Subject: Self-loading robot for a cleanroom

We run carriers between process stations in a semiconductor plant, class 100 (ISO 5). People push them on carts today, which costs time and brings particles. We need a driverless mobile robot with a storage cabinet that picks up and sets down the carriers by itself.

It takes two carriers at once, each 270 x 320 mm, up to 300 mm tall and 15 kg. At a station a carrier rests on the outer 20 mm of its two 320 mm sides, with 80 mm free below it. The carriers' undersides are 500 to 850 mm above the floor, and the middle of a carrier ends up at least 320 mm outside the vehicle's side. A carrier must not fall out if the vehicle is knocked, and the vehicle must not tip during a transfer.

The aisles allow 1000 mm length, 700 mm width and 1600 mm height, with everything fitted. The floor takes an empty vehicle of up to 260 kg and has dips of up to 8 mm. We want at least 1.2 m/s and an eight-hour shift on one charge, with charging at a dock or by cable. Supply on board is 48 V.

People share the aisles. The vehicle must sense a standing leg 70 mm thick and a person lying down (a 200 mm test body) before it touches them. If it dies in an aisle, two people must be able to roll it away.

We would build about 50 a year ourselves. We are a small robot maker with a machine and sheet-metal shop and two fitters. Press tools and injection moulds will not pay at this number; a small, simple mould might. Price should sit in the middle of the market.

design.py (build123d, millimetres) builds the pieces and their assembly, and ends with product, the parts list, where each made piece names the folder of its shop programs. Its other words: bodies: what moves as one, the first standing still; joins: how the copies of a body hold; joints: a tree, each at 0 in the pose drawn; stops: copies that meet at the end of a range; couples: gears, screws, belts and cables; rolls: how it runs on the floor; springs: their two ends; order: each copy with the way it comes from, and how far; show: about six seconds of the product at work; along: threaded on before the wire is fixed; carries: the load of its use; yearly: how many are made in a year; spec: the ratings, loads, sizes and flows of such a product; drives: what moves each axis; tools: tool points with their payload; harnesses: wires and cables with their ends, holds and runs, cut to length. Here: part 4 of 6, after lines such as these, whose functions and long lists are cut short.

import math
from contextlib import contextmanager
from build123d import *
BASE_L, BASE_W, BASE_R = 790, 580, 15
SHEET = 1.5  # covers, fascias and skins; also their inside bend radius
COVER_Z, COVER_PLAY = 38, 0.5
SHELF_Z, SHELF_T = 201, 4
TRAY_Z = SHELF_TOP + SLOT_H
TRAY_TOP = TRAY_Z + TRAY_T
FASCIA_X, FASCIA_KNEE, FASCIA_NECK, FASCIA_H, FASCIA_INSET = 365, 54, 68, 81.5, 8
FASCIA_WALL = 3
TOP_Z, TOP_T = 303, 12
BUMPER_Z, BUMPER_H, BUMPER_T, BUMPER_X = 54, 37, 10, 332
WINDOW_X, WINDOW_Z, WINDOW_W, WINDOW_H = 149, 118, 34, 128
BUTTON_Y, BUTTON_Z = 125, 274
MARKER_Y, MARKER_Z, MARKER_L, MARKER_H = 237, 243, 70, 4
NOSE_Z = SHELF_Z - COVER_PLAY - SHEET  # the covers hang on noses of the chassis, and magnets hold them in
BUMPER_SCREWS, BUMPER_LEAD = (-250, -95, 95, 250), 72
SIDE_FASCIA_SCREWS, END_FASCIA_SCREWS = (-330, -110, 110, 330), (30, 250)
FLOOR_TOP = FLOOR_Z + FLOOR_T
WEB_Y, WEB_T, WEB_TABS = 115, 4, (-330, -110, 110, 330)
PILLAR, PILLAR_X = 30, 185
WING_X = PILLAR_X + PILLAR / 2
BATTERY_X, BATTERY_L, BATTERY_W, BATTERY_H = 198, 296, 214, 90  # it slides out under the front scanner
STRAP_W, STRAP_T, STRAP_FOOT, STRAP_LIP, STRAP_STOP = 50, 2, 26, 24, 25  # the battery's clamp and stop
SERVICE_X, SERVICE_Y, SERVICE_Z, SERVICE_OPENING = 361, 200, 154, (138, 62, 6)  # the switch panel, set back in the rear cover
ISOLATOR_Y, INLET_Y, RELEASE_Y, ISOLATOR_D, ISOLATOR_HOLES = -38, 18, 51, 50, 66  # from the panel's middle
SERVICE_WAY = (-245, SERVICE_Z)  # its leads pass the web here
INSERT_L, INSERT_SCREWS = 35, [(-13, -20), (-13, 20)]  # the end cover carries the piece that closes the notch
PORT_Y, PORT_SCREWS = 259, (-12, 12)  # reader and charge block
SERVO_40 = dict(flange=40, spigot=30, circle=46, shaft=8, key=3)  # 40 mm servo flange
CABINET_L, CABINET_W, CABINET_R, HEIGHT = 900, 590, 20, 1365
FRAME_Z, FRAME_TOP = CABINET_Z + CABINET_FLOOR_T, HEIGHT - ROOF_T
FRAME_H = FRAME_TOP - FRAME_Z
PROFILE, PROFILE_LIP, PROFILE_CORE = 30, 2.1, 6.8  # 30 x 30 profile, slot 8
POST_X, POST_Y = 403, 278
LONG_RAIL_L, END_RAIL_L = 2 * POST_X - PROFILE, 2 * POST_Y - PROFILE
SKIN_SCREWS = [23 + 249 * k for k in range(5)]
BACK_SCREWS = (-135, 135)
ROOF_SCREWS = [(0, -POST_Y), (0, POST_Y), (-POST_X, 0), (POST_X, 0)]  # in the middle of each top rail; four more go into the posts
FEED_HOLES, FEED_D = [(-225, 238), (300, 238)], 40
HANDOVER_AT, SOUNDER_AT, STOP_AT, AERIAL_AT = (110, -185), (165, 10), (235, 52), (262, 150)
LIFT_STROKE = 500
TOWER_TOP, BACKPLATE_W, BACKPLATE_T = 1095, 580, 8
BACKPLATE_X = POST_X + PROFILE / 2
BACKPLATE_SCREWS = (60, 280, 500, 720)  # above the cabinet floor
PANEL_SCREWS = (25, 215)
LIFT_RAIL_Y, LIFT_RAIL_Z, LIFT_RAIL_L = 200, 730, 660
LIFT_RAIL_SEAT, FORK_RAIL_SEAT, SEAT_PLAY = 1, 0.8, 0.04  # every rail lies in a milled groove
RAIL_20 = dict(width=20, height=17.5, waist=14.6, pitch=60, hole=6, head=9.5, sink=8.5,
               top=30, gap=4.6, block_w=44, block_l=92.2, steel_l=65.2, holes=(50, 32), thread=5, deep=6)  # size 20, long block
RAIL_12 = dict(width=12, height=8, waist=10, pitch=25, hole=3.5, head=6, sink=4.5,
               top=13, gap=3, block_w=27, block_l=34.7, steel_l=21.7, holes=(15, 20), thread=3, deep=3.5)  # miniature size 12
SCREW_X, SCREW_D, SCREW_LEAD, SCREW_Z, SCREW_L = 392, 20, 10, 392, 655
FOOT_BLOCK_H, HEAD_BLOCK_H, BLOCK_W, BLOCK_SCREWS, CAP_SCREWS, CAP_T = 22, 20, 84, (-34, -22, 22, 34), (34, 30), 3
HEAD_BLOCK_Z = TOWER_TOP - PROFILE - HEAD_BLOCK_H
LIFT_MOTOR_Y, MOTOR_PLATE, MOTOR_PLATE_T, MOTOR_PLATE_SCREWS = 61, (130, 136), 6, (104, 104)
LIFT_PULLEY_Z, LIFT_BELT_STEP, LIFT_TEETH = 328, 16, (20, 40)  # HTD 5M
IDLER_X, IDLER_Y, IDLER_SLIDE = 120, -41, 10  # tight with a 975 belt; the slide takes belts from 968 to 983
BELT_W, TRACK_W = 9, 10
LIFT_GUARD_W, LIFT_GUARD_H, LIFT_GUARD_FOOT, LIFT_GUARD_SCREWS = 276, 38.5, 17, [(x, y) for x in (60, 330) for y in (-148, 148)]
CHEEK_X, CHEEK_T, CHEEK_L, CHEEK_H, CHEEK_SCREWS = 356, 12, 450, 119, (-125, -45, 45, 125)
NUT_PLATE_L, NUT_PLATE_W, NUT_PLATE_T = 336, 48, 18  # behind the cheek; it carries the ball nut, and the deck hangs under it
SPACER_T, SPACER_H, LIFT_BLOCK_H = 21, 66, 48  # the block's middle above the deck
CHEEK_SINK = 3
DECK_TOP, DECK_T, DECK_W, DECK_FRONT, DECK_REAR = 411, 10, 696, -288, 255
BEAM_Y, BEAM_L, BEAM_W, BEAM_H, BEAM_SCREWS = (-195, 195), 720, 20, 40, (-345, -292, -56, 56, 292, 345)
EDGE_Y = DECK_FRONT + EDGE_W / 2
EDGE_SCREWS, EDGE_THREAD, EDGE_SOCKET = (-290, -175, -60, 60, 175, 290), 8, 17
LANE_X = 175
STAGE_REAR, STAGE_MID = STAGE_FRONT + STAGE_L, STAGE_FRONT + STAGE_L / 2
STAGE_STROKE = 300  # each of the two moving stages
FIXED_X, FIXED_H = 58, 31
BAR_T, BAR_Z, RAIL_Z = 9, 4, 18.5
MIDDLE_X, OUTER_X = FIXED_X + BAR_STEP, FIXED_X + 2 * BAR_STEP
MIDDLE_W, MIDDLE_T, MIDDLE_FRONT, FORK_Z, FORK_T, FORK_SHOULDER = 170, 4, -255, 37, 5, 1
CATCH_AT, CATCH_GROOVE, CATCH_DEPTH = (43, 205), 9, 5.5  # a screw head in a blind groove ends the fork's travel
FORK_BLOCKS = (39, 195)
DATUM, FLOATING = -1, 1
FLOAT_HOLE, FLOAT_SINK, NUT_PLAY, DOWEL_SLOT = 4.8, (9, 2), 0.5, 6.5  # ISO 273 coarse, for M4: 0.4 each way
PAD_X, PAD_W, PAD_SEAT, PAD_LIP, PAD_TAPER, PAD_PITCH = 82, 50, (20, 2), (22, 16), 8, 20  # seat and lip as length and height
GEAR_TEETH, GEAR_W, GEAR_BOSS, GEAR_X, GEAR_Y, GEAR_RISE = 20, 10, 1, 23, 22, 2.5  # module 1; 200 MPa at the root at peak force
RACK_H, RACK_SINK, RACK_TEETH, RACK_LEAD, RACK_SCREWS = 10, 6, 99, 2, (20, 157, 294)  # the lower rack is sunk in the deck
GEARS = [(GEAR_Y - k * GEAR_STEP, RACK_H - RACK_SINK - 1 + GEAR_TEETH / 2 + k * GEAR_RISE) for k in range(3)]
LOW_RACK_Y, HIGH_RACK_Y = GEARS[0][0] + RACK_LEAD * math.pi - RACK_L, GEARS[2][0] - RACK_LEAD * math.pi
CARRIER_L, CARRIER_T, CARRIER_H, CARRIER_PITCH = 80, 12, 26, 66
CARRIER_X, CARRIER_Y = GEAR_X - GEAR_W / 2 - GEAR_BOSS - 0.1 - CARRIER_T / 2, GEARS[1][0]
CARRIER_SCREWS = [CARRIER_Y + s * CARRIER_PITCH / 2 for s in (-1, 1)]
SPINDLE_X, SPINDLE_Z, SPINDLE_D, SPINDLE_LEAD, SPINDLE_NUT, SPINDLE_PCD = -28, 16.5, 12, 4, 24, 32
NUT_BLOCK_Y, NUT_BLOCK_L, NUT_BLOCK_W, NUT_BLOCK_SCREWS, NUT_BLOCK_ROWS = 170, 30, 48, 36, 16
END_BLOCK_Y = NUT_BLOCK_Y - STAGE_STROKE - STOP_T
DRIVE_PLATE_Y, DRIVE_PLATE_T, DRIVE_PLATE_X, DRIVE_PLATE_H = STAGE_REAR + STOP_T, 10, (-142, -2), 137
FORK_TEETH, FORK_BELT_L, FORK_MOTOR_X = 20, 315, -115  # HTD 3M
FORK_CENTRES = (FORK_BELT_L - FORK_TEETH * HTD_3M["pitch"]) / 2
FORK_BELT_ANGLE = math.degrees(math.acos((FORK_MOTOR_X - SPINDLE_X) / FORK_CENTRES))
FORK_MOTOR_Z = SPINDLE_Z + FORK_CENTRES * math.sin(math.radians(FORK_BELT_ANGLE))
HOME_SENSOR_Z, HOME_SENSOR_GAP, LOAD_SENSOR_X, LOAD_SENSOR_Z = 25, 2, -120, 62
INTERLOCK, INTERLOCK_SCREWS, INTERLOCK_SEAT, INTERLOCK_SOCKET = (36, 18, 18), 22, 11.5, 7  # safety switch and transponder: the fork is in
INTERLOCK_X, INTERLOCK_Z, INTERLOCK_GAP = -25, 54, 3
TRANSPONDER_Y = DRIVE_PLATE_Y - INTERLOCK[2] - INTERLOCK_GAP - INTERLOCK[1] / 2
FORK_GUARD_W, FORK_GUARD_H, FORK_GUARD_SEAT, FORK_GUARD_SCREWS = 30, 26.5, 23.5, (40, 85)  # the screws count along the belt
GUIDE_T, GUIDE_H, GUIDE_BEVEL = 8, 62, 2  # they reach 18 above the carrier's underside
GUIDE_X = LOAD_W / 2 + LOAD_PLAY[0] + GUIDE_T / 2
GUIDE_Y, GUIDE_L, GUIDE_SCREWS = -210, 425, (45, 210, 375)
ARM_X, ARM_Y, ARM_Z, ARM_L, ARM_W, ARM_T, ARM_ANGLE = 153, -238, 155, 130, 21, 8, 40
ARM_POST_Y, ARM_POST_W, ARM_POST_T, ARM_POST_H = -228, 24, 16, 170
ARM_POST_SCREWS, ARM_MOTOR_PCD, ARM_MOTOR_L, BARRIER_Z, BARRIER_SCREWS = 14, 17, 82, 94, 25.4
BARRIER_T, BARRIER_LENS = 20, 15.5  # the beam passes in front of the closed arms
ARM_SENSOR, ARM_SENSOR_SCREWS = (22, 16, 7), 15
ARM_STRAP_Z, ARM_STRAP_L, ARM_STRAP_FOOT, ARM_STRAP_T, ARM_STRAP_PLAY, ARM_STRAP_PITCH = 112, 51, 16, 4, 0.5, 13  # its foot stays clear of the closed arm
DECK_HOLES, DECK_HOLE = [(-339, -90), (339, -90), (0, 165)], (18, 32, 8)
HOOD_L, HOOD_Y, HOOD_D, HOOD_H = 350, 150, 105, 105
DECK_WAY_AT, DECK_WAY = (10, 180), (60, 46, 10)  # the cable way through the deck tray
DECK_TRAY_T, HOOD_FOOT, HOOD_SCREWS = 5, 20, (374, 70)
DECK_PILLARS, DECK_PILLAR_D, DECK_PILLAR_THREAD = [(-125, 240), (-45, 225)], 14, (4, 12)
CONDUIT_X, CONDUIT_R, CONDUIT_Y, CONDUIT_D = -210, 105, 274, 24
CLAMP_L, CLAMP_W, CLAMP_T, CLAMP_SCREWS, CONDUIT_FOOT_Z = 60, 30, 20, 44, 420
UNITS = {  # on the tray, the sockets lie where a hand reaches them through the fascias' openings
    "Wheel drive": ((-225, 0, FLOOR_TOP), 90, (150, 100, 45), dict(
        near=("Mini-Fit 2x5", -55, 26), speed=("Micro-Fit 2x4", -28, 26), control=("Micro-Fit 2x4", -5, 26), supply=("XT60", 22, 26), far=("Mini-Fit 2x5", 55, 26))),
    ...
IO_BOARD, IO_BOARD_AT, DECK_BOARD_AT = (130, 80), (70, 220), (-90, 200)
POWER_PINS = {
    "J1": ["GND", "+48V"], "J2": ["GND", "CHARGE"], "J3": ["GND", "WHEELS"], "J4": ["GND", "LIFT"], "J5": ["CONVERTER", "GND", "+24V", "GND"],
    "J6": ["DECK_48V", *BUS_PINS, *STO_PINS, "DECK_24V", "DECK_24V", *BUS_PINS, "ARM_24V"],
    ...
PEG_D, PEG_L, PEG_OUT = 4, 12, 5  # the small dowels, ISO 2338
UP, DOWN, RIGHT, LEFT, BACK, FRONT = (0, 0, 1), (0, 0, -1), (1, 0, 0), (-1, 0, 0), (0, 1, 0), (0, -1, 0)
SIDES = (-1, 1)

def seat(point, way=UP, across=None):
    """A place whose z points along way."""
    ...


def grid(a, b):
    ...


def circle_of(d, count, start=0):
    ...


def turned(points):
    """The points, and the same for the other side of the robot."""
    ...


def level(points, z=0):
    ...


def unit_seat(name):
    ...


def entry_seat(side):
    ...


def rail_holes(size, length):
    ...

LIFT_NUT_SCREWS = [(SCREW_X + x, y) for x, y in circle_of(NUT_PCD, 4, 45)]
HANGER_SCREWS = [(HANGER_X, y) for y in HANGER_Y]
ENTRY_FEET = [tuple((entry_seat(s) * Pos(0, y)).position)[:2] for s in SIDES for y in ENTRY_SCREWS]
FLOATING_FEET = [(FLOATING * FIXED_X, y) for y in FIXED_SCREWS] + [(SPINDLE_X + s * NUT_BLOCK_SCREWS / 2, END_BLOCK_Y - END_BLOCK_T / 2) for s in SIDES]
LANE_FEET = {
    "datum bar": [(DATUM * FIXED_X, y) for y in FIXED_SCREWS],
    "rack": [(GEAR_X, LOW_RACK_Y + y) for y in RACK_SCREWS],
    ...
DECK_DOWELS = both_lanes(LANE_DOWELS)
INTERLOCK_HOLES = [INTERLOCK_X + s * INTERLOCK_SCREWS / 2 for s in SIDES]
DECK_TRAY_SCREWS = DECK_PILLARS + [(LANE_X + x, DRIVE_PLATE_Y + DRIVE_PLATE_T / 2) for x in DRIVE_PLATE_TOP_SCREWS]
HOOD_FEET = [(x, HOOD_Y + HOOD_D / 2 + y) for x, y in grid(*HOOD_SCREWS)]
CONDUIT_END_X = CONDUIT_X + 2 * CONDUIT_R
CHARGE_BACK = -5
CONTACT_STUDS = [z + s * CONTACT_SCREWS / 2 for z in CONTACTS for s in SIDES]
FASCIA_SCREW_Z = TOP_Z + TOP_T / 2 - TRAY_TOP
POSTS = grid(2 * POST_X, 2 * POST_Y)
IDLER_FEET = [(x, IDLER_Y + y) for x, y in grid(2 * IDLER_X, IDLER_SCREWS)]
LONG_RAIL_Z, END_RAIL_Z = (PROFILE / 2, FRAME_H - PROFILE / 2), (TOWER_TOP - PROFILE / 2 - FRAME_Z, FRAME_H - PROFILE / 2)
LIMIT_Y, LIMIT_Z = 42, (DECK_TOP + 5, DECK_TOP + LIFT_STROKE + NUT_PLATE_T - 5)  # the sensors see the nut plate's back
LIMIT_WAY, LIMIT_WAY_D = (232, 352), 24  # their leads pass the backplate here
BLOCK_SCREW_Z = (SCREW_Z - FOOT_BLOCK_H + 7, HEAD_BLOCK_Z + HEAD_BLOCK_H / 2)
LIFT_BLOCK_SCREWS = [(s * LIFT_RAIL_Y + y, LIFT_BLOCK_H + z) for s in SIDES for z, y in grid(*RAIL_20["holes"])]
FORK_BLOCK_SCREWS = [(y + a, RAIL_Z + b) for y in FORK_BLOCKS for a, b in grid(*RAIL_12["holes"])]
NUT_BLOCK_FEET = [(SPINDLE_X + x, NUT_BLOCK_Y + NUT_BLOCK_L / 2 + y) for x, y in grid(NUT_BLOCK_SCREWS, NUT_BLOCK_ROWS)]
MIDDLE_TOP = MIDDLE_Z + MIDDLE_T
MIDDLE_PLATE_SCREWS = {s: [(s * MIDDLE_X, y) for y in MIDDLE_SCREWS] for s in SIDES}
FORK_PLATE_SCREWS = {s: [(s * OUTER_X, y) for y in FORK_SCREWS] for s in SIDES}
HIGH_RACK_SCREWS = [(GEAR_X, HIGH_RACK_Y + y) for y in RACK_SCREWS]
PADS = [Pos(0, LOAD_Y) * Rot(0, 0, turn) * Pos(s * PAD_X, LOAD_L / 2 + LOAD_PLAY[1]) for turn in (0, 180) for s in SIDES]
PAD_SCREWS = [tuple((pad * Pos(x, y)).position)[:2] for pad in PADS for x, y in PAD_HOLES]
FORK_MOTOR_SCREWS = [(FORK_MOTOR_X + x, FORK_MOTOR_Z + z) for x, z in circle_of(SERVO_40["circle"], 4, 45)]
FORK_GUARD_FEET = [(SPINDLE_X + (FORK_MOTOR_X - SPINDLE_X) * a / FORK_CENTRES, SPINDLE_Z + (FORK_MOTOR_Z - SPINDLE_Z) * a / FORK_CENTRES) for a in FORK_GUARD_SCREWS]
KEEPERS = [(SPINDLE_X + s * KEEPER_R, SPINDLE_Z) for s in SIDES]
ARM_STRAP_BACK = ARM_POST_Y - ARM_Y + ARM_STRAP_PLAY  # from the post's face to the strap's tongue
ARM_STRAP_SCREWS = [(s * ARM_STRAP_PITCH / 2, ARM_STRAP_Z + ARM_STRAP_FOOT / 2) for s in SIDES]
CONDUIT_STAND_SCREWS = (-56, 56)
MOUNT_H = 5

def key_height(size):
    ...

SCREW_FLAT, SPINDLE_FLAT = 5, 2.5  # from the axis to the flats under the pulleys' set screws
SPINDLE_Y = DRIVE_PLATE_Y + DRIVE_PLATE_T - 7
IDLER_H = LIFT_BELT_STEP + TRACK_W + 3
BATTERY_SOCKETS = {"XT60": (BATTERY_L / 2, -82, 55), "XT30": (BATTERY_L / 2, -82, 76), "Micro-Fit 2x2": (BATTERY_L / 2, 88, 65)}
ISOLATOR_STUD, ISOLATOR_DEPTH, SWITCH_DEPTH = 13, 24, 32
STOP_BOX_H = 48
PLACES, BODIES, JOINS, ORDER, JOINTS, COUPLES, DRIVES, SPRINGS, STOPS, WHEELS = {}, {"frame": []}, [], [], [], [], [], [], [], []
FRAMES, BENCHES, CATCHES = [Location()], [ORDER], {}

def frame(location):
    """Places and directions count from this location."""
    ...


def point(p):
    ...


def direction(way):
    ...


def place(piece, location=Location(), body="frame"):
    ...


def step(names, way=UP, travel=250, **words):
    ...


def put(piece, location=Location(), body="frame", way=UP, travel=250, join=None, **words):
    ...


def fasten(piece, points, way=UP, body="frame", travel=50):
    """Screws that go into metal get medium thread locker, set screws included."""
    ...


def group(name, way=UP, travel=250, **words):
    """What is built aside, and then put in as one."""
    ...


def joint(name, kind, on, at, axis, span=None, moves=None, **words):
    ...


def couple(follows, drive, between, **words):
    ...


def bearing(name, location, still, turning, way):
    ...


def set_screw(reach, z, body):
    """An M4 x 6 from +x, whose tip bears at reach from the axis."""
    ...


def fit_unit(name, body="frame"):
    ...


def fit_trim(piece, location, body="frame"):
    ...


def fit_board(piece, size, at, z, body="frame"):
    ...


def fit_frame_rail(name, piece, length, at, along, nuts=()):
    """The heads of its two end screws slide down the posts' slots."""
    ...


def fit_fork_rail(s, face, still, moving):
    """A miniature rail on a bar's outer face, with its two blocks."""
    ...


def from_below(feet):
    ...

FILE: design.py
def fit_fork(n):
    """In the lane's own frame."""
    middle, fork, spindle, rotor = f"middle stage {n}", f"fork {n}", f"fork screw {n}", f"fork rotor {n}"
    for s in SIDES:
        with group(f"slide {n}{'ab'[s > 0]}"):
            put("Fixed bar", Pos(s * FIXED_X, 0), "deck")
            for bar, x, still, moving in (("Middle bar", MIDDLE_X, "deck", middle), ("Fork bar", OUTER_X, middle, fork)):
                fit_fork_rail(s, x - BAR_T / 2 - RAIL_12["top"], still, moving)
                put(bar, Pos(s * x, 0), moving, (s, 0, 0), 30)
                fasten("Button screw M3x12", [(s * (x + BAR_T / 2), y, z) for y, z in FORK_BLOCK_SCREWS], (s, 0, 0), moving, 30)
    from_below(LANE_FEET["datum bar"])
    low_rack = put("Rack", Pos(GEAR_X, LOW_RACK_Y, -RACK_SINK), "deck")
    fasten("Cap screw M4x10", level(LANE_FEET["rack"], -DECK_T), DOWN, "deck")
    back, pulley_y = DRIVE_PLATE_Y + DRIVE_PLATE_T, SPINDLE_Y + 31
    with group(f"fork drive {n}"):
        on_screw = lambda y, way=BACK: seat((SPINDLE_X, y, SPINDLE_Z), way)
        flange = NUT_BLOCK_Y + NUT_BLOCK_L + 10
        screw, nut = step([place("Fork ball screw", on_screw(SPINDLE_Y), spindle), place("Fork ball nut", on_screw(flange, FRONT), middle)])
        nut_block = put("Nut block", Pos(SPINDLE_X, NUT_BLOCK_Y, SPINDLE_Z), middle, FRONT, 380)
        fasten("Cap screw M4x20", [(SPINDLE_X + x, flange, SPINDLE_Z + z) for x, z in circle_of(SPINDLE_PCD, 4, 45)], BACK, middle, 70)
        plate = put("Drive plate", Pos(0, DRIVE_PLATE_Y), "deck", BACK, 60)
        bearing("Bearing 608", on_screw(SPINDLE_Y), "deck", spindle, BACK)
        put("Bearing keeper", on_screw(back), "deck", BACK, 40)
        fasten("Button screw M4x8", [(x, back + SHEET, z) for x, z in KEEPERS], BACK, "deck")
        put("Thin nut M8x1", on_screw(back), spindle, BACK, 40)
        JOINS.append([bearing("Bearing 608", on_screw(END_BLOCK_Y - 1, FRONT), "deck", spindle, FRONT)[1], screw, "press"])
        end_block = put("End block", Pos(SPINDLE_X, END_BLOCK_Y), "deck", FRONT, 40)
        far_stop = put("Stop pad", seat((SPINDLE_X + 17.5, END_BLOCK_Y, SPINDLE_Z), FRONT), "deck", join=("glue", end_block))
        near_stop = put("Stop pad", seat((-65, DRIVE_PLATE_Y, (MIDDLE_TOP + FORK_Z) / 2), BACK), "deck", join=("glue", plate))
        with frame(seat((FORK_MOTOR_X, DRIVE_PLATE_Y, FORK_MOTOR_Z), BACK, DOWN)):
            motor = step([place("Fork motor", body="deck"), place("Fork motor shaft", body=rotor)], DOWN, 60)
        fasten("Cap screw M4x16", [(x, back, z) for x, z in FORK_MOTOR_SCREWS], BACK, "deck")
        pulleys = []
        for piece, at, body, reach in (("Fork motor pulley", seat((FORK_MOTOR_X, pulley_y, FORK_MOTOR_Z), FRONT, DOWN), rotor, key_height(SERVO_40)),
                                       ("Fork screw pulley", on_screw(pulley_y, FRONT), spindle, SPINDLE_FLAT)):
            with frame(at):
                pulleys.append(put(piece, body=body, way=DOWN, travel=40))
                set_screw(reach, TRACK_W + 2 + FORK_HUB[1] / 2, body)
        belt_at = seat((SPINDLE_X, pulley_y - 1 - TRACK_W / 2, SPINDLE_Z), FRONT) * Rot(0, 0, FORK_BELT_ANGLE)
        belt = put("Fork belt", belt_at, "deck", in_place="wound")  # an endless belt, slipped on with its pulley
        put("Fork guard", on_screw(back) * Rot(0, 0, -FORK_BELT_ANGLE), "deck", BACK, 40)
        fasten("Button screw M4x30", [(x, back + FORK_GUARD_SEAT, z) for x, z in FORK_GUARD_FEET], BACK, "deck")
        for sensor, x, z in (("Proximity sensor", -OUTER_X, HOME_SENSOR_Z), ("Load sensor", LOAD_SENSOR_X, LOAD_SENSOR_Z)):
            put(sensor, seat((x, STAGE_REAR + HOME_SENSOR_GAP, z), BACK), "deck", BACK, 60)
            put("Thin nut M8x1", seat((x, back, z), BACK), "deck", BACK, 60)
    from_below(LANE_FEET["drive plate"])
    joint(middle, "slide", "deck", (0, FORK_BLOCKS[0], RAIL_Z), FRONT, [0, STAGE_STROKE])
    joint(fork, "slide", middle, (0, FORK_BLOCKS[0], RAIL_Z), FRONT, [0, STAGE_STROKE])
    driver, ratio = (middle, low_rack), math.degrees(2 / GEAR_TEETH)
    idler_turn = 270 - 2 * math.degrees(math.asin(GEAR_RISE / GEAR_TEETH)) + 180 / GEAR_TEETH
    with group(f"gear train {n}"):
        put("Gear carrier", Pos(CARRIER_X, 0), middle)
        for (y, z), turn, letter in zip(GEARS, (-90, idler_turn, -90), "abc"):
            body = f"gear {n}{letter}"
            gear = put("Gear", seat((GEAR_X, y, z), RIGHT) * Rot(0, 0, turn), body, RIGHT, 40)
            put("Gear pin", seat((CARRIER_X + CARRIER_T / 2, y, z), RIGHT), middle, RIGHT, 40)
            joint(body, "hinge", middle, (GEAR_X, y, z), RIGHT)
            couple(body, driver[0], [gear, driver[1]], ratio=ratio)
            driver, ratio = (body, gear), -1
        middle_plate = put("Middle plate", body=middle)
        fasten("Sunk screw M4x12", [(CARRIER_X, y, MIDDLE_TOP) for y in CARRIER_SCREWS], UP, middle)
    fasten("Sunk screw M4x12", level(MIDDLE_PLATE_SCREWS[DATUM], MIDDLE_TOP), UP, middle)
    fasten("Button screw M4x10", level(MIDDLE_PLATE_SCREWS[FLOATING] + NUT_BLOCK_FEET, MIDDLE_TOP - FLOAT_SINK[1]), UP, middle)
    with group(f"fork top {n}", path=[[0, 0, 25], [20, 0, 0], [0, 0, 250]]):  # past the fork motor
        fork_plate = put("Fork plate", Pos(0, 0, FORK_Z), fork)
        high_rack = put("Rack", Pos(GEAR_X, HIGH_RACK_Y, FORK_Z) * Rot(0, 180, 0), fork, DOWN)
        fasten("Sunk screw M4x10", level(HIGH_RACK_SCREWS, FORK_Z + FORK_T), UP, fork)
        catch = fasten("Cap screw M5x8", level([CATCH_AT], FORK_Z), DOWN, fork)[0]
        step([place("Load pad", Pos(0, 0, FORK_Z + FORK_T) * pad, fork) for pad in PADS])
        fasten("Sunk screw M4x20", level(PAD_SCREWS, FORK_Z + FORK_T + PAD_LIP[1]), UP, fork)
    fasten("Sunk screw M4x12", level(FORK_PLATE_SCREWS[DATUM], FORK_Z + FORK_T), UP, fork)
    fasten("Button screw M4x10", level(FORK_PLATE_SCREWS[FLOATING], FORK_Z + FORK_T - FLOAT_SINK[1]), UP, fork)
    from_below(FLOATING_FEET)
    put("Fork switch", seat((INTERLOCK_X, DRIVE_PLATE_Y, INTERLOCK_Z), FRONT), "deck")
    fasten("Cap screw M4x20", [(x, DRIVE_PLATE_Y - INTERLOCK_SEAT, INTERLOCK_Z) for x in INTERLOCK_HOLES], FRONT, "deck", 30)
    put("Transponder", Pos(INTERLOCK_X, TRANSPONDER_Y, FORK_Z + FORK_T), fork)
    fasten("Cap screw M4x16", [(x, TRANSPONDER_Y, FORK_Z + FORK_T + INTERLOCK_SEAT) for x in INTERLOCK_HOLES], UP, fork)
    joint(spindle, "hinge", "deck", (SPINDLE_X, SPINDLE_Y, SPINDLE_Z), BACK)
    joint(rotor, "hinge", "deck", (FORK_MOTOR_X, DRIVE_PLATE_Y, FORK_MOTOR_Z), BACK)
    couple(fork, driver[0], [high_rack, driver[1]], ratio=math.radians(GEAR_TEETH / 2))
    couple(spindle, middle, [screw, nut], ratio=360 / SPINDLE_LEAD, unit=True)
    couple(rotor, spindle, pulleys, belt=belt)
    STOPS.extend([{"joint": middle, "at": 0, "between": [middle_plate, near_stop]}, {"joint": middle, "at": STAGE_STROKE, "between": [nut_block, far_stop]},
                  {"joint": fork, "at": 0, "between": [fork_plate, near_stop]}, {"joint": fork, "at": STAGE_STROKE, "between": [catch, middle_plate]}])
    DRIVES.append({"joint": middle, "by": motor, "rated": 430, "peak": 1270, "speed": 100, "brake": True})  # 0.32 N m, 1:1, 4 mm lead, 85%


def fit_arm(n, s):
    """In the lane's own frame."""
    arm = f"arm {2 * n - (s < 0)}"
    cos, sin = math.cos(math.radians(ARM_ANGLE)), math.sin(math.radians(ARM_ANGLE))
    with frame(Pos(s * ARM_X, ARM_POST_Y)), group(f"{arm} post"):
        put("Arm post", body="deck")
        face = (0, ARM_POST_T, ARM_Z)
        motor = step([place("Arm motor", seat(face, FRONT), "deck"), place("Arm motor shaft", seat(face, FRONT, (cos, 0, s * sin)), arm)], BACK, 50)
        fasten("Cap screw M2.5x16", [(0, 3.5, ARM_Z + k * ARM_MOTOR_PCD / 2) for k in SIDES], FRONT, "deck")
        put("Light barrier", seat((0, 0, BARRIER_Z), FRONT), "deck", FRONT, 30)
        fasten("Button screw M3x25", [(0, -BARRIER_T, BARRIER_Z + k * BARRIER_SCREWS / 2) for k in SIDES], FRONT, "deck")
        put("Arm sensor", Pos(0, ARM_POST_T / 2, ARM_POST_H), "deck")
        fasten("Button screw M3x12", [(k * ARM_SENSOR_SCREWS / 2, ARM_POST_T / 2, ARM_POST_H + ARM_SENSOR[2]) for k in SIDES], UP, "deck")
        pivot = (0, ARM_Y - ARM_POST_Y + ARM_T / 2, ARM_Z)
        with frame(seat(pivot, (0, s, 0), (-s * cos, 0, -sin))):
            with group(f"{arm} lever", (0, 0, -s), 40):
                lever = put("Retaining arm", Pos(0, 0, -ARM_T / 2), arm)
                put("Arm sleeve", seat((0, 0, -s * ARM_T / 2), (0, 0, s), (s, 0, 0)), arm, (0, 0, s), 30, ("press", lever))
            fasten("Set screw M4x8", [(0, ARM_W / 2, 0)], BACK, arm, 20)
        put("Arm strap", Pos(0, 0, ARM_STRAP_Z), "deck", FRONT, 40)
        fasten("Cap screw M4x20", [(x, -ARM_STRAP_BACK, z) for x, z in ARM_STRAP_SCREWS], FRONT, "deck")
        joint(arm, "hinge", "deck", pivot, (0, s, 0), [0, 90 + ARM_ANGLE])
    DRIVES.append({"joint": arm, "by": motor, "rated": 1, "peak": 2, "speed": 90})


def fit_conduit_flange(x, z, body):
    put("Conduit flange", Pos(x, CONDUIT_Y, z), body)
    fasten("Cap screw M4x12", [(x + s * CLAMP_SCREWS / 2, CONDUIT_Y, z + 6) for s in SIDES], UP, body)


DECK_TRAY_TOP = DECK_TOP + DRIVE_PLATE_H + DECK_TRAY_T
FORK_HUB, LIFT_HUB = (22, 7), (30, 10)  # the pulleys' hubs
LIFT_PULLEYS = [(0, LIFT_MOTOR_Y, LIFT_TEETH[0]), (IDLER_X, IDLER_Y, LIFT_TEETH[0]), (SCREW_X, 0, LIFT_TEETH[1])]
FORK_PULLEYS = [(0, 0, FORK_TEETH), (FORK_CENTRES, 0, FORK_TEETH)]


def fit_deck():
    with frame(Pos(0, 0, DECK_TOP)):
        deck = put("Deck", body="deck")
        stick_mounts(deck, body="deck")
        JOINS.extend([pin, deck, "press"] for pin in fasten("Small dowel", level(DECK_DOWELS, PEG_OUT - PEG_L), UP, "deck"))
        for x, y in DECK_HOLES:
            fit_trim("Slot trim", Pos(x, y, -DECK_T), "deck")
        for y in BEAM_Y:
            put("Deck beam", Pos(0, y, -DECK_T - BEAM_H), "deck", DOWN)
            fasten("Cap screw M6x25", [(x, y, 24 - DECK_T - BEAM_H) for x in BEAM_SCREWS], DOWN, "deck", 60)
        for n, s in enumerate(SIDES, 1):
            with frame(Pos(s * LANE_X, 0)):
                for side in SIDES:
                    put("Entry guide", entry_seat(side), "deck")
                    put("Side guide", Pos(side * GUIDE_X, GUIDE_Y), "deck")
                from_below(LANE_FEET["guides"])
                fasten("Sunk screw M4x20", level(ENTRY_FEET, -DECK_T), DOWN, "deck")
                fit_fork(n)
                for side in SIDES:
                    fit_arm(n, side)
                from_below(LANE_FEET["posts"])
        put("Switch edge", Pos(0, EDGE_Y, -DECK_T), "deck", DOWN)
        fasten("Sunk screw M4x16", [(x, EDGE_Y, 0) for x in EDGE_SCREWS], UP, "deck")
        fasten("Deck pillar", level(DECK_PILLARS), UP, "deck", 200)
        from_below(DECK_PILLARS)
        put("Deck tray", Pos(0, 0, DRIVE_PLATE_H), "deck")
        fit_trim("Tray trim", Pos(*DECK_WAY_AT, DRIVE_PLATE_H), "deck")
    fasten("Cap screw M4x12", level(DECK_TRAY_SCREWS, DECK_TRAY_TOP), UP, "deck")
    stick_mounts("Deck tray-1", "Drive plate-1", "Drive plate-2", "Side guide-1", "Side guide-2", "Side guide-4", body="deck")
    fit_unit("Fork drive", "deck")
    fit_board("IO board", IO_BOARD, DECK_BOARD_AT, DECK_TRAY_TOP, "deck")
    fit_conduit_flange(CONDUIT_END_X, DECK_TRAY_TOP, "deck")


def belt_track(n):
    return LIFT_PULLEY_Z + 1 + TRACK_W / 2 + (n - 1) * LIFT_BELT_STEP


def fit_tower(n):
    """One end of the lift, drawn at +x; it is built and run by hand on the bench."""
    spindle, rail_x, back, nut_z = f"lift screw {n}", BACKPLATE_X + LIFT_RAIL_SEAT, BACKPLATE_X + BACKPLATE_T, DECK_TOP + NUT_PLATE_T
    with group(f"tower {n}", RIGHT, 150):
        put("Backplate", Pos(BACKPLATE_X, 0, FRAME_Z))
        for y in (-LIFT_RAIL_Y, LIFT_RAIL_Y):
            put("Lift rail", seat((rail_x, y, LIFT_RAIL_Z), LEFT, UP), way=LEFT)
            fasten("Cap screw M5x16", [(rail_x - RAIL_20["height"] + RAIL_20["sink"], y, LIFT_RAIL_Z + z) for z in rail_holes(RAIL_20, LIFT_RAIL_L)], LEFT)
            put("Lift rail block", seat((rail_x, y, DECK_TOP + LIFT_BLOCK_H), LEFT, UP), "deck", DOWN)
            put("Block spacer", seat((rail_x - RAIL_20["top"], y, DECK_TOP + LIFT_BLOCK_H), LEFT, UP), "deck", LEFT)
        with group(f"carriage {n}", LEFT):
            put("Cheek", Pos(CHEEK_X, 0, DECK_TOP), "deck")
            put("Nut plate", Pos(SCREW_X, 0, DECK_TOP), "deck", RIGHT)
            fasten("Cap screw M6x25", [(CHEEK_X, y, DECK_TOP + NUT_PLATE_T / 2) for y in CHEEK_SCREWS], LEFT, "deck")
            put("Top buffer", Pos(CHEEK_X + CHEEK_T / 2, 0, DECK_TOP + CHEEK_H), "deck")
        fasten("Cap screw M5x35", [(CHEEK_X + CHEEK_SINK, y, DECK_TOP + z) for y, z in LIFT_BLOCK_SCREWS], LEFT, "deck")
        with frame(Pos(SCREW_X, 0, SCREW_Z)), group(f"foot bearing {n}", LEFT, 100):
            put("Foot block")
            bearing("Fixed bearing", Pos(0, 0, -18), "frame", spindle, UP)
            put("Bearing cap")
            fasten("Button screw M4x8", level(grid(*CAP_SCREWS), CAP_T))
        fasten("Cap screw M5x20", [(back, y, BLOCK_SCREW_Z[0]) for y in BLOCK_SCREWS], RIGHT)
        step([place("Lift ball screw", Pos(SCREW_X, 0, SCREW_Z) * Rot(0, 0, 180), spindle), place("Lift ball nut", Pos(SCREW_X, 0, nut_z) * Rot(0, 0, 90), "deck")], UP, 800)
        fasten("Cap screw M6x20", level(LIFT_NUT_SCREWS, nut_z + 10), UP, "deck")
        put("Lock nut M15x1", Pos(SCREW_X, 0, SCREW_Z - 18), spindle, DOWN, 70)
        with frame(seat((SCREW_X, 0, belt_track(n)), UP if n == 1 else DOWN, LEFT) * Pos(0, 0, -1 - TRACK_W / 2)):
            put("Lift pulley", body=spindle, way=DOWN if n == 1 else UP, travel=60)
            set_screw(SCREW_FLAT, TRACK_W + 2 + LIFT_HUB[1] / 2, spindle)
        with frame(Pos(SCREW_X, 0, HEAD_BLOCK_Z)), group(f"head bearing {n}", UP, 60):
            head = put("Head block")
            JOINS.append([bearing("Bearing 6002", Pos(0, 0, 3), "frame", spindle, DOWN)[0], head, "press"])  # the journal floats in it
        fasten("Cap screw M5x20", [(back, y, BLOCK_SCREW_Z[1]) for y in BLOCK_SCREWS], RIGHT)
    fasten("Cap screw M6x16", [(back, s * POST_Y, FRAME_Z + z) for s in SIDES for z in BACKPLATE_SCREWS], RIGHT)
    joint(spindle, "hinge", "frame", (SCREW_X, 0, SCREW_Z), UP)


def fit_lift_belts():
    """On the open floor, with both cheeks set level: each belt is laid, pulled tight by its idler, and only then guarded."""
    for n, s in ((1, 1), (2, -1)):
        with frame(Pos(s * IDLER_X, IDLER_Y, FRAME_Z + MOTOR_PLATE_T)):
            put("Idler plate", Pos(0, 0, -MOTOR_PLATE_T))
            step([place("Idler stud"), place("Idler pulley", body=f"idler {n}")])
            joint(f"idler {n}", "hinge", "frame", (0, 0, IDLER_H / 2), UP)
        put("Lift belt", seat((0, 0, belt_track(n)), (0, 0, s), (s, 0, 0)), in_place="wound")  # slack, it slips under the screw's pulley and over the other two
        fasten("Cap screw M6x12", level([(x, y) for x, y in IDLER_FEET if s * x > 0], FRAME_Z + MOTOR_PLATE_T))
    for turn in (0, 180):
        with frame(Rot(0, 0, turn) * Pos(0, 0, FRAME_Z)):
            put("Lift guard", path=[[0, 0, LIFT_GUARD_H + SHEET], direction((-75, 0, 0)), [0, 0, FRAME_H]])
            fasten("Button screw M4x6", level(LIFT_GUARD_SCREWS, SHEET))


def fit_lift():
    back = BACKPLATE_X + BACKPLATE_T
    joint("lift", "slide", "frame", (0, 0, DECK_TOP), UP, [0, LIFT_STROKE], "deck")
    for n, turn in ((1, 0), (2, 180)):
        with frame(Rot(0, 0, turn)):
            fit_tower(n)
    fit_lift_belts()
    with group("lift deck", FRONT, 650):  # it slides in through the opening and stands on its buffers, so that nobody works under it
        fit_deck()
        wire_deck()
    fasten("Cap screw M6x30", level(turned(HANGER_SCREWS), DECK_TOP + NUT_PLATE_T), UP, "deck")
    put("Lead bush", seat((back, *LIMIT_WAY), RIGHT), way=RIGHT, join=("press", "Backplate-1"))
    fasten("Proximity sensor", [(BACKPLATE_X - 1, LIMIT_Y, z) for z in LIMIT_Z], RIGHT)
    fasten("Thin nut M8x1", [(back, LIMIT_Y, z) for z in LIMIT_Z], RIGHT)
    STOPS.extend([{"joint": "lift", "at": 0, "between": ["Deck beam-1", "Deck buffer-1"]}, {"joint": "lift", "at": LIFT_STROKE, "between": ["Top buffer-1", "Head block-1"]}])
    couple("lift screw 1", "lift", ["Lift ball screw-1", "Lift ball nut-1"], ratio=-360 / SCREW_LEAD, unit=True)
    couple("lift rotor", "lift screw 1", ["Twin pulley-1", "Lift pulley-1"], belt="Lift belt-1")
    couple("lift screw 2", "lift rotor", ["Lift pulley-2", "Twin pulley-1"], belt="Lift belt-2")
    for n in (1, 2):
        couple(f"idler {n}", "lift rotor", [f"Idler pulley-{n}", "Twin pulley-1"], belt=f"Lift belt-{n}")
    with group("conduit stand", BACK, 80):
        stand = put("Conduit stand", Pos(CONDUIT_X, CONDUIT_Y, FRAME_Z + PROFILE))
        clinch_nuts(stand, [(CONDUIT_X + s * CLAMP_SCREWS / 2, CONDUIT_Y, CONDUIT_FOOT_Z - STRAP_T) for s in SIDES])
        fit_conduit_flange(CONDUIT_X, CONDUIT_FOOT_Z, "frame")
    fasten("Button screw M4x8", [(CONDUIT_X + x, POST_Y, FRAME_Z + PROFILE + STRAP_T) for x in CONDUIT_STAND_SCREWS], travel=20)


def clinch_nuts(sheet, points):
    JOINS.extend([nut, sheet, "press"] for nut in fasten("Clinch nut M4", points, DOWN, travel=20))


def fit_hood():
    put("Hood", Pos(0, HOOD_Y, DECK_TRAY_TOP), "deck", path=[[0, -HOOD_D - 10, 0], [0, 0, FRAME_H]])
    fasten("Button screw M4x8", level(HOOD_FEET, DECK_TRAY_TOP + SHEET), UP, "deck")


def close_cabinet():
    top, face = FRAME_Z + LONG_RAIL_Z[1], POST_Y + PROFILE / 2
    roof = (6, UP, [0])
    for s, end in ((-1, "rear"), (1, "front")):
        fit_frame_rail(f"{end} cross rail", "Cross rail", END_RAIL_L, (s * POST_X, 0, FRAME_Z + END_RAIL_Z[0]), BACK)
        fit_frame_rail(f"{end} top rail", "End rail", END_RAIL_L, (s * POST_X, 0, top), BACK, [roof])
    fit_frame_rail("lintel", "Long rail", LONG_RAIL_L, (0, -POST_Y, top), RIGHT, [roof])
    fit_frame_rail("back top rail", "Long rail", LONG_RAIL_L, (0, POST_Y, top), RIGHT, [roof, (4, BACK, BACK_SCREWS)])
    put("Back skin", Pos(0, face, FRAME_Z), way=BACK)
    fasten("Button screw M4x8", [(x, face + SHEET, FRAME_Z + z) for x in BACK_SCREWS for z in LONG_RAIL_Z], BACK)
    with group("roof"):
        stick_mounts(put("Roof", Pos(0, 0, FRAME_TOP)))
        for piece, at in (("Handover unit", HANDOVER_AT), ("Sounder", SOUNDER_AT), ("Aerial", AERIAL_AT)):
            put(piece, Pos(*at, HEIGHT))
        step([place("Stop station", Pos(*STOP_AT, HEIGHT)), place("Stop button", Pos(*STOP_AT, HEIGHT + STOP_BOX_H))])
        fasten("Thin nut M16x1.5", level([HANDOVER_AT, SOUNDER_AT, STOP_AT, AERIAL_AT], FRAME_TOP), DOWN)
    fasten("Button screw M8x12", level(POSTS, HEIGHT))
    fasten("Button screw M6x10", level(ROOF_SCREWS, HEIGHT))
    for turn in (0, 180):
        with frame(Rot(0, 0, turn)):
            put("Inner panel", Pos(BACKPLATE_X, 0, TOWER_TOP), way=RIGHT)
            fasten("Button screw M4x8", [(BACKPLATE_X + SHEET, s * POST_Y, TOWER_TOP + z) for s in SIDES for z in PANEL_SCREWS], RIGHT)


def fit_end_skins():
    face = POST_Y + PROFILE / 2
    for s in SIDES:
        put("End skin", seat((s * CABINET_L / 2, SHEET / 2, FRAME_Z), UP, (s, 0, 0)), way=(s, 0, 0))
    for y, way in ((-face - SHEET, FRONT), (face + 2 * SHEET, BACK)):
        fasten("Button screw M4x8", [(s * POST_X, y, FRAME_Z + z) for s in SIDES for z in SKIN_SCREWS], way)


def close_base():
    for turn, side in ((0, "near"), (180, "far")):
        with frame(Rot(0, 0, turn)), group(f"{side} cover", FRONT, 100):
            cover = put("Side cover", Pos(0, -BASE_W / 2, COVER_Z), join=("magnet", *CATCHES[tuple(direction(FRONT))]))
            if side == "near":
                put("Window", seat((WINDOW_X, SHEET - BASE_W / 2, WINDOW_Z), BACK), way=BACK, join=("glue", cover))
    for turn, end, piece in ((0, "front", "End cover"), (180, "rear", "Rear cover")):
        with frame(Rot(0, 0, turn)), group(f"{end} cover", RIGHT, 150):
            put(piece, Pos(BASE_L / 2, 0, COVER_Z), join=("magnet", *CATCHES[tuple(direction(RIGHT))]))
            put("Shelf insert", Pos(BASE_L / 2, 0, NOSE_Z + SHEET))
            fasten("Button screw M3x6", [(BASE_L / 2 + x, y, NOSE_Z) for x, y in INSERT_SCREWS], DOWN)
            put("Bumper", Pos(BASE_L / 2, 0, BUMPER_Z + BUMPER_H / 2), way=RIGHT)
            fasten("Button screw M4x8", [(BASE_L / 2 - SHEET, y, BUMPER_Z + BUMPER_H / 2) for y in BUMPER_SCREWS], LEFT)

def fit_fascias():
    z, inside = TRAY_TOP + FASCIA_SCREW_Z, BASE_L / 2 - FASCIA_WALL
    for turn, end in ((0, "front"), (180, "rear")):
        with frame(Rot(0, 0, turn)):
            for s, hand in ((1, "left"), (-1, "right")):
                with group(f"{end} fascia {hand}", RIGHT, 120):
                    panel = put(f"End fascia {hand}", Pos(BASE_L / 2, 0, TRAY_TOP))
                    put("Button", seat((BASE_L / 2, s * BUTTON_Y, BUTTON_Z), RIGHT), way=RIGHT)
                    put("Button nut", seat((inside, s * BUTTON_Y, BUTTON_Z), LEFT), way=LEFT)
                    put("Marker light", seat((inside, s * MARKER_Y, MARKER_Z), RIGHT), way=LEFT, join=("glue", panel))
                fasten("Button screw M4x8", [(BASE_L / 2 - FASCIA_INSET, s * y, z) for y in END_FASCIA_SCREWS], RIGHT)
    for turn in (0, 180):
        with frame(Rot(0, 0, turn)):
            put("Side fascia", Pos(0, -BASE_W / 2, TRAY_TOP), way=FRONT)
            fasten("Button screw M4x8", [(x, FASCIA_INSET - BASE_W / 2, z) for x in SIDE_FASCIA_SCREWS], FRONT)


# ================================================================ wiring
# Rails
#   48 V, 20 A     battery (30 A fuse) > isolator on the rear panel > power board J1 [Battery feed]
#   charging       both inputs end on J13 and the pack's own charge socket (15 A fuse) [Battery feed], so the open isolator leaves every load dead
#                  10 A contacts > J2 > 15 A > K3 [Charger]; the safety controller closes it only on the dock's voltage, and reads its mirror contact
#                  5 A socket > J12 > 7.5 A > K5, closed by the link in the charger's plug; it also charges a flat or locked-off robot, and bars driving
#   48 V switched  stop relays K1 and K2 in series (K4 and a PTC bridge K2 for 0.5 s to charge the drives; mirror contacts of all three report back)
#                  > 20 A wheel drive [Wheel supply], 15 A lift drive [Lift supply], 5 A fork drive [Deck feed]
#                  wheels and lift never run together; the 30 A fuse guards AWG12 silicone wire, which bears 38 A
#   24 V, 6.3 A    converter [Converter] > 2 A safety controller [Safety link], 3 A computer, 3 A base IO, logic and brakes of wheels and lift [Bus, Wheel control],
#                  2 A deck IO, logic and brakes of the forks [Deck feed]
#   24 V switched  3 A > the second poles of K1 and K2 > the arms' bridges [Deck feed]
#   3.3 V, 0.5 A   a regulator on each IO board, for its controller and the arms' encoders
# Drivers and inputs
#   wheel motors, brakes, encoders        wheel drive, 2 x 10 A     [Right and Left wheel motor; CAN, brake release and their own torque-off pair by Wheel control]
#   lift motor, brake, encoder            lift drive, 10 A          [Lift motor; CAN and safe torque off by Bus]
#   fork motors, brakes, encoders         fork drive, 2 x 3 A       [Fork motor 1 and 2]
#   arm motors, encoders, open sensors    deck IO board, 4 x 0.9 A  [Deck loom], with the light barriers and the forks' home and load sensors
#   light strips, markers, buttons        base IO board             [Front and Rear panel]
#   scanners, bumpers, wheel speeds       safety controller         [Sensor loom]; by the speeds it selects one of four fields: fast, slow, turning, docked
#   scans, reader, battery's state        computer                  [Sensor loom]
#   stop button, lift limits              safety controller         [Roof loom]; a stop drops K1, K2 and both torque-off pairs, and the brakes close
#   switch edge under the deck            safety controller         [Deck feed, Safety link]; pressed, it stops the lift, which may then only rise
#   fork switches, two channels each      safety controller         [Deck feed, Safety link]; the wheels have torque only with both forks in, forks and lift only with at least one in
#   brake release key, 1 NO and 1 NC      safety controller         [Battery feed, Safety link]; held, it opens the wheel brakes on two channels, with the torque off;
#                                                                   the stop button, a bumper or 0.3 m/s closes them
#   handover unit, sounder, aerial        computer                  [Roof loom]
INNER_WEB, DECK_UNDER, SKIN_Y, TOWER_BACK = WEB_Y - WEB_T, DECK_TOP - DECK_T, POST_Y + PROFILE / 2, BACKPLATE_X + BACKPLATE_T
GUIDE_FACE = LANE_X + GUIDE_X + GUIDE_T / 2
TIE_SPOTS = {  # host: {tie: (place, the way its face looks, the way the bundle runs, the bundle's diameter)}
    "Web-1": {**{f"pack {k}": ((x, -INNER_WEB, 190), BACK, RIGHT, 9.2) for k, x in enumerate((305, 175, 45), 1)},
              "plus 1": ((-40, -INNER_WEB, 165), BACK, RIGHT, 10), "plus 2": ((-175, -INNER_WEB, 156), BACK, RIGHT, 10),
              "rear edge": ((-320, -INNER_WEB, 185), BACK, RIGHT, 4), "rear web": ((-185, -INNER_WEB, 191), BACK, RIGHT, 10)},
    "Web-2": {"front edge": ((320, INNER_WEB, 185), FRONT, RIGHT, 7.6)},
    "Pivot wing-2": {"charge 1": ((WEB_T - WING_X, 195, 135), RIGHT, BACK, 7.3)},
    "Pillar-2": {"lift supply": ((-PILLAR_X, WEB_Y, 275), FRONT, RIGHT, 7.3)},
    "Shelf-1": {"front shelf": ((235, 48, SHELF_Z), DOWN, BACK, 7.6), "reader": ((WINDOW_X, -175, SHELF_Z), DOWN, BACK, 4.5),
                **{f"{end} strip": ((20, -s * 172, SHELF_Z), DOWN, BACK, 3) for s, end in zip(SIDES, ("rear", "front"))}},
    "Tray-1": {"charge 2": ((-155, 45, TRAY_Z), DOWN, BACK, 7.3), "charge 3": ((-155, -35, TRAY_Z), DOWN, BACK, 7.3),
               "front tray": ((138, -15, TRAY_Z), DOWN, RIGHT, 11),
               **{tie: ((x, y, TRAY_TOP), UP, along, d) for tie, (x, y, along, d) in {
                   "deck feed": (-312, 180, BACK, 15),
                   "charge 4": (-150, -80, RIGHT, 7.3), "battery": (-150, -45, RIGHT, 11), "wheel control": (-150, -10, RIGHT, 5.5), "wheel supply": (-150, 25, RIGHT, 9.2),
                   "safety 1": (-205, -165, RIGHT, 8.6), "safety 2": (-95, -264, RIGHT, 8.6),
                   "bus 1": (-205, 158, RIGHT, 7.5), "bus 3": (95, 145, RIGHT, 4), "bus 4": (160, 100, RIGHT, 4), "bus 5": (275, 112, RIGHT, 4),
                   "rear": (-100, -180, BACK, 11), "front": (136, -180, BACK, 9.6), "net 1": (160, -100, RIGHT, 9.2), "net 2": (275, -125, RIGHT, 9.2),
                   "bay 1": (335, 140, BACK, 11), "bay 2": (368, 30, BACK, 8), "bay 3": (368, -100, BACK, 8), "bay 4": (290, -235, RIGHT, 8), "bay 5": (150, -264, RIGHT, 8)}.items()}},
    "Lift drive-1": {"bus 2": ((-50, 152, 256), FRONT, RIGHT, 6)},
    "Safety controller-1": {f"back {k}": ((x, -145, 260), BACK, RIGHT, 4) for k, x in ((1, -30), (2, 70))},
    "Top plate-1": {**{f"{end} panel {k}": ((s * x, y, TOP_Z), DOWN, along, d) for s, end in zip(SIDES, ("rear", "front"))
                       for k, (x, y, along, d) in enumerate([(280, 190, RIGHT, 4), (352, 75, BACK, 3), (330, -65, BACK, 3)], 1)},
                    **{f"panel {k}": ((x, 190, TOP_Z), DOWN, RIGHT, 4) for k, x in enumerate((-20, -150, 165), 1)},
                    "strip 1": ((62, -55, TOP_Z), DOWN, BACK, 3), "strip 2": ((75, 85, TOP_Z), DOWN, BACK, 3)},
    "Deck-1": {**{f"under {n}{k}": ((s * x, -45, DECK_UNDER), DOWN, RIGHT, 9) for n, s in enumerate(SIDES, 1) for k, x in zip("abc", (275, 170, 65))},
               "under 3": ((0, 25, DECK_UNDER), DOWN, BACK, 12), "under 4": ((0, 110, DECK_UNDER), DOWN, BACK, 12),
               "middle 1": ((0, -20, DECK_TOP), UP, BACK, 10.5), "middle 2": ((0, 105, DECK_TOP), UP, BACK, 10.5),
               "home 1": ((-336, 160, DECK_TOP), UP, BACK, 6.4), "home 2": ((-336, 20, DECK_TOP), UP, BACK, 6.4)},
    **{f"Side guide-{k}": {f"guide {n}": ((s * GUIDE_FACE, DECK_HOLES[0][1], DECK_TOP + 30), (s, 0, 0), UP, 9)} for n, s, k in ((1, -1, 1), (2, 1, 4))},
    "Side guide-2": {f"edge {k}": ((GUIDE_FACE - 2 * LANE_X, y, DECK_TOP + 30), RIGHT, BACK, 4.2) for k, y in enumerate(range(-150, 200, 115), 1)},
    "Drive plate-2": {"switch tie 2": ((105, DRIVE_PLATE_Y, DECK_TOP + 80), FRONT, RIGHT, 4.8)},
    "Drive plate-1": {"plate": ((-255, DRIVE_PLATE_Y + DRIVE_PLATE_T / 2, DECK_TOP + DRIVE_PLATE_H), UP, RIGHT, 8)},
    "Deck tray-1": {**{f"hood {k}": ((x, 245, DECK_TRAY_TOP), UP, RIGHT, 8) for k, x in ((1, -95), (2, 10))},
                    "switch tie 1": ((-90, 218, DECK_TRAY_TOP - DECK_TRAY_T), DOWN, RIGHT, 4.8)},
    "Backplate-1": {f"limit {k}": ((TOWER_BACK, y, z), RIGHT, along, d) for k, (y, z, along, d) in enumerate(
        [(85, z, UP, 3.2) for z in range(840, 460, -125)] + [(160, 370, BACK, 6.4)], 1)},
    "Roof-1": {f"roof {k}": ((x, y, FRAME_TOP), DOWN, BACK, d) for k, (x, y, d) in enumerate([(112, -90, 4), (115, 15, 4), (170, 100, 7), (215, 175, 8)], 1)},
    "Back skin-1": {f"skin {k}": ((FEED_HOLES[1][0], SKIN_Y, z), FRONT, UP, 9.5) for k, z in enumerate(range(1260, 440, -135), 1)},
}
HOLDS = {"conduit foot": {"by": "Conduit flange-2", "at": (CONDUIT_X, CONDUIT_Y, CONDUIT_FOOT_Z + CLAMP_T / 2), "along": UP},
         "conduit head": {"by": "Conduit flange-1", "at": (CONDUIT_END_X, CONDUIT_Y, DECK_TRAY_TOP + CLAMP_T / 2), "along": UP},
         "panel fork": {"at": (SERVICE_WAY[0] - 8, -WEB_Y - 40, SERVICE_Z), "along": BACK},
         "pack fork": {"at": (-100, -72, 170), "along": BACK},
         "deck fork": {"at": (-2, 168, DECK_TOP + 75), "along": UP},
         "board fork": {"at": (-28, 170, DECK_TRAY_TOP + 55), "along": RIGHT},
         "feed fork": {"at": (-2, 190, DECK_TRAY_TOP + 5), "along": UP}}
CUT_LENGTHS = {  # the free lengths of each harness, in the order of its runs
    "Right wheel motor": [150],
    "Left wheel motor": [150],
    "Battery feed": [150, 135, 135, 95, 80, 95, 130, 105, 105, 110, 140, 145, 120, 120, 130, 150, 140],
    "Charger": [80, 80, 210, 81, 155, 120],
    "Wheel supply": [125, 250],
    "Lift supply": [85, 150],
    "Converter": [115],
    "Wheel control": [120, 250],
    "Safety link": [150, 160, 140, 130, 130],
    "Bus": [140, 128, 120, 115, 165, 160, 155, 85, 120, 105],
    "Sensor loom": [185, 195, 210, 185, 180, 220, 120, 120, 150, 220, 180, 140, 185, 190, 105, 105, 125, 300, 90, 175, 120, 145, 175, 120, 145, 125, 150, 175, 210],
    "Fork motor 1": [120, 175, 106, 95],
    "Fork motor 2": [150],
    "Deck loom": [145, 145, 80, 165, 200, 195, 80, 225, 145, 106, 106, 110, 115, 200, 195, 80, 225, 145, 145, 80, 165, 145, 106, 106, 110, 55, 130, 145, 155, 160, 125, 125, 126, 100, 86, 150, 140],
    "Lift motor": [290],
    "Deck feed": [135, 280, 1060, 160, 120, 205, 135, 120, 160, 42, 210, 135, 118, 118, 118, 175],
    "Roof loom": [125, 106, 110, 95, 115, 160, 185, 190, 136, 136, 136, 136, 136, 136, 295, 115, 126, 126, 126, 140, 125, 355, 125, 150, 120, 135, 180, 150, 150, 130],
    "Rear panel": [85, 131, 131, 155, 150, 80, 195, 160, 175, 125, 220],
    "Front panel": [95, 116, 155, 150, 80, 180, 145, 135, 160, 175, 125, 220],
}
HARNESSES = []
COLOURS = ["brown", "blue", "white", "green", "yellow", "grey", "pink", "violet", "orange", "black", "red", "white-green", "white-yellow", "white-grey"]
M8_CORES = [(1, "brown"), (2, "white"), (3, "blue"), (4, "black")]  # IEC 61076-2-104: 24 V on 1, 0 V on 3
SENSOR_CORES = [(1, "brown"), (4, "black"), (3, "blue")]  # IEC 60947-5-2: 24 V, output, 0 V
M12_CORES = list(enumerate(["white", "brown", "green", "yellow", "grey", "pink", "blue", "red"], 1))  # IEC 61076-2-101: 24 V on 2, 0 V on 7


def stick_mounts(*hosts, body="frame"):
    with frame(FRAMES[-1].inverse()):
        for host in hosts:
            for tie, (at, face, along, d) in TIE_SPOTS[host].items():
                mount = put("Tie mount", seat(at, face, along), body, face, 15, ("glue", host))
                HOLDS[tie] = {"tie": mount, "at": point(Vector(at) + Vector(face) * (MOUNT_H + d / 2)), "along": along}


def so_far():
    """The copy that was put in last, and all that are there."""
    return BENCHES[-1][-1]["put"][-1], {copy for copies in BODIES.values() for copy in copies}


def harness(name, ends, runs, wires=(), cables=(), cover=None, since=None):
    """Laid after the last step so far; or earlier, since, and now plugged and tied to what has come meanwhile. A run lists ends, holds and points on the way."""
    lengths, laid = iter(CUT_LENGTHS.get(name, ())), []
    for run in runs:
        run = run if isinstance(run, dict) else {"via": run, **({"cover": cover} if cover else {})}
        via = [item for stop in run["via"][:-1] for item in ([stop, next(lengths, 0)] if isinstance(stop, str) else [stop])]
        laid.append({**run, "via": via + run["via"][-1:]})
    (now, there), (after, before) = so_far(), since or so_far()
    staged = lambda stop: {**stop, "after": now} if (stop.get("on") or stop.get("board") or stop.get("tie")) in there - before else stop
    holds = {stop: staged(HOLDS[stop]) for run in laid for stop in run["via"] if isinstance(stop, str) and stop not in ends}
    HARNESSES.append({"name": name, "after": after, "ends": {key: staged(end) for key, end in ends.items()}, "holds": holds, "runs": laid,
                      "wires": list(wires), "cables": list(cables)})


KEYED = "numbered sleeves on the leads, and the same numbers at the sockets"
THREADED = {"fitted_in_place": True}  # a sensor's own lead is threaded first, and then crimped into the housing


def socket(unit, name, **words):
    (_, d, _), (plug, x, z) = UNITS[unit][2], UNITS[unit][3][name]
    with frame(unit_seat(unit)):
        return {"on": unit + "-1", "by": plug, "at": point((x, -d / 2, z)), "out": direction(FRONT), "row": direction(RIGHT), "keyed": KEYED, **words}


def header(ref, board="Power board-1", **words):
    return {"board": board, "ref": ref, "out": UP, "keyed": KEYED, **words}


def lead(copy, at, out, by="lead", **words):
    return {"on": copy, "by": by, "at": at, "out": out, **words}


def battery_socket(plug):
    x, y, z = BATTERY_SOCKETS[plug]
    return lead("Battery-1", (BATTERY_X + x, y, FLOOR_TOP + z), RIGHT, plug, row=BACK, keyed=KEYED)


def pin_to_pin(nets, first, second, size, amps=0.1):
    return [[net, f"{first}.{pin}", f"{second}.{pin}", f"{size} {colour}", amps if pin < 3 else 0.1] for pin, (net, colour) in enumerate(zip(nets, COLOURS), 1)]


def power_pair(ref, second, size, amps):
    return [[net, f"{ref}.{pin}", f"{second}.{pin}", f"{size} {colour}", amps] for pin, net, colour in zip((1, 2), POWER_PINS[ref], ("black", "red"))]


def cable(kind, d, first, second, nets, start=1, cores=None, amps=0.2):
    """cores: the pins and colours at the first end, where a standard sets them; at the second end the pins count from start."""
    load = lambda net: amps if net.endswith(("V", "GND")) or net.startswith("OUT") else 0.05
    listed = [[net, str(pin), str(k), colour, load(net)] for k, (net, (pin, colour)) in enumerate(zip(nets, cores or enumerate(COLOURS, 1)), start)]
    return {"kind": f"{len(nets)}x{kind}", "d": d, "from": first, "to": second, "cores": listed}


def ethernet(first, second):
    return {"kind": "Cat6 slim patch cable", "d": 3.8, "from": first, "to": second, "amps": 0.15}


def servo_lead(name, outlet, drive, way, size, amps):
    wires = [[f"{name} {net}", f"motor.{pin}", f"drive.{pin}", wire, load] for pin, (net, wire, load) in enumerate(
        [("U", f"{size} red", amps), ("V", f"{size} white", amps), ("W", f"{size} black", amps), ("earth", f"{size} green-yellow", 0),
         ("brake+", "AWG24 flex brown", 0.3), ("brake-", "AWG24 flex blue", 0.3)], 5)]
    encoder = cable("0.14 screened robot cable", 4, "motor", "drive", [f"{name} {net}" for net in ("5V", "0V", "data+", "data-")])
    harness(name, {"motor": outlet, "drive": drive}, [["motor", *way, "drive"]], wires, [encoder], "sleeve")


ISOLATOR_TERMINALS = [(ISOLATOR_DEPTH - SERVICE_X, -SERVICE_Y - ISOLATOR_Y, SERVICE_Z + s * ISOLATOR_STUD) for s in SIDES]
CHARGE_TERMINALS = [(-WINDOW_X, PORT_Y + CHARGE_BACK - 4.2, FLOOR_TOP + z) for z in CONTACT_STUDS[1::2]]


def lay_lower_looms():
    """The lower bay is wired, and its terminals are tightened, while it is open from above and all round."""
    stage = so_far()
    fasten("Nut M6", [Vector(p) + Vector(RIGHT) for p in ISOLATOR_TERMINALS], RIGHT)
    fasten("Nut M4", [Vector(p) + Vector(FRONT) for p in CHARGE_TERMINALS], FRONT)
    return stage
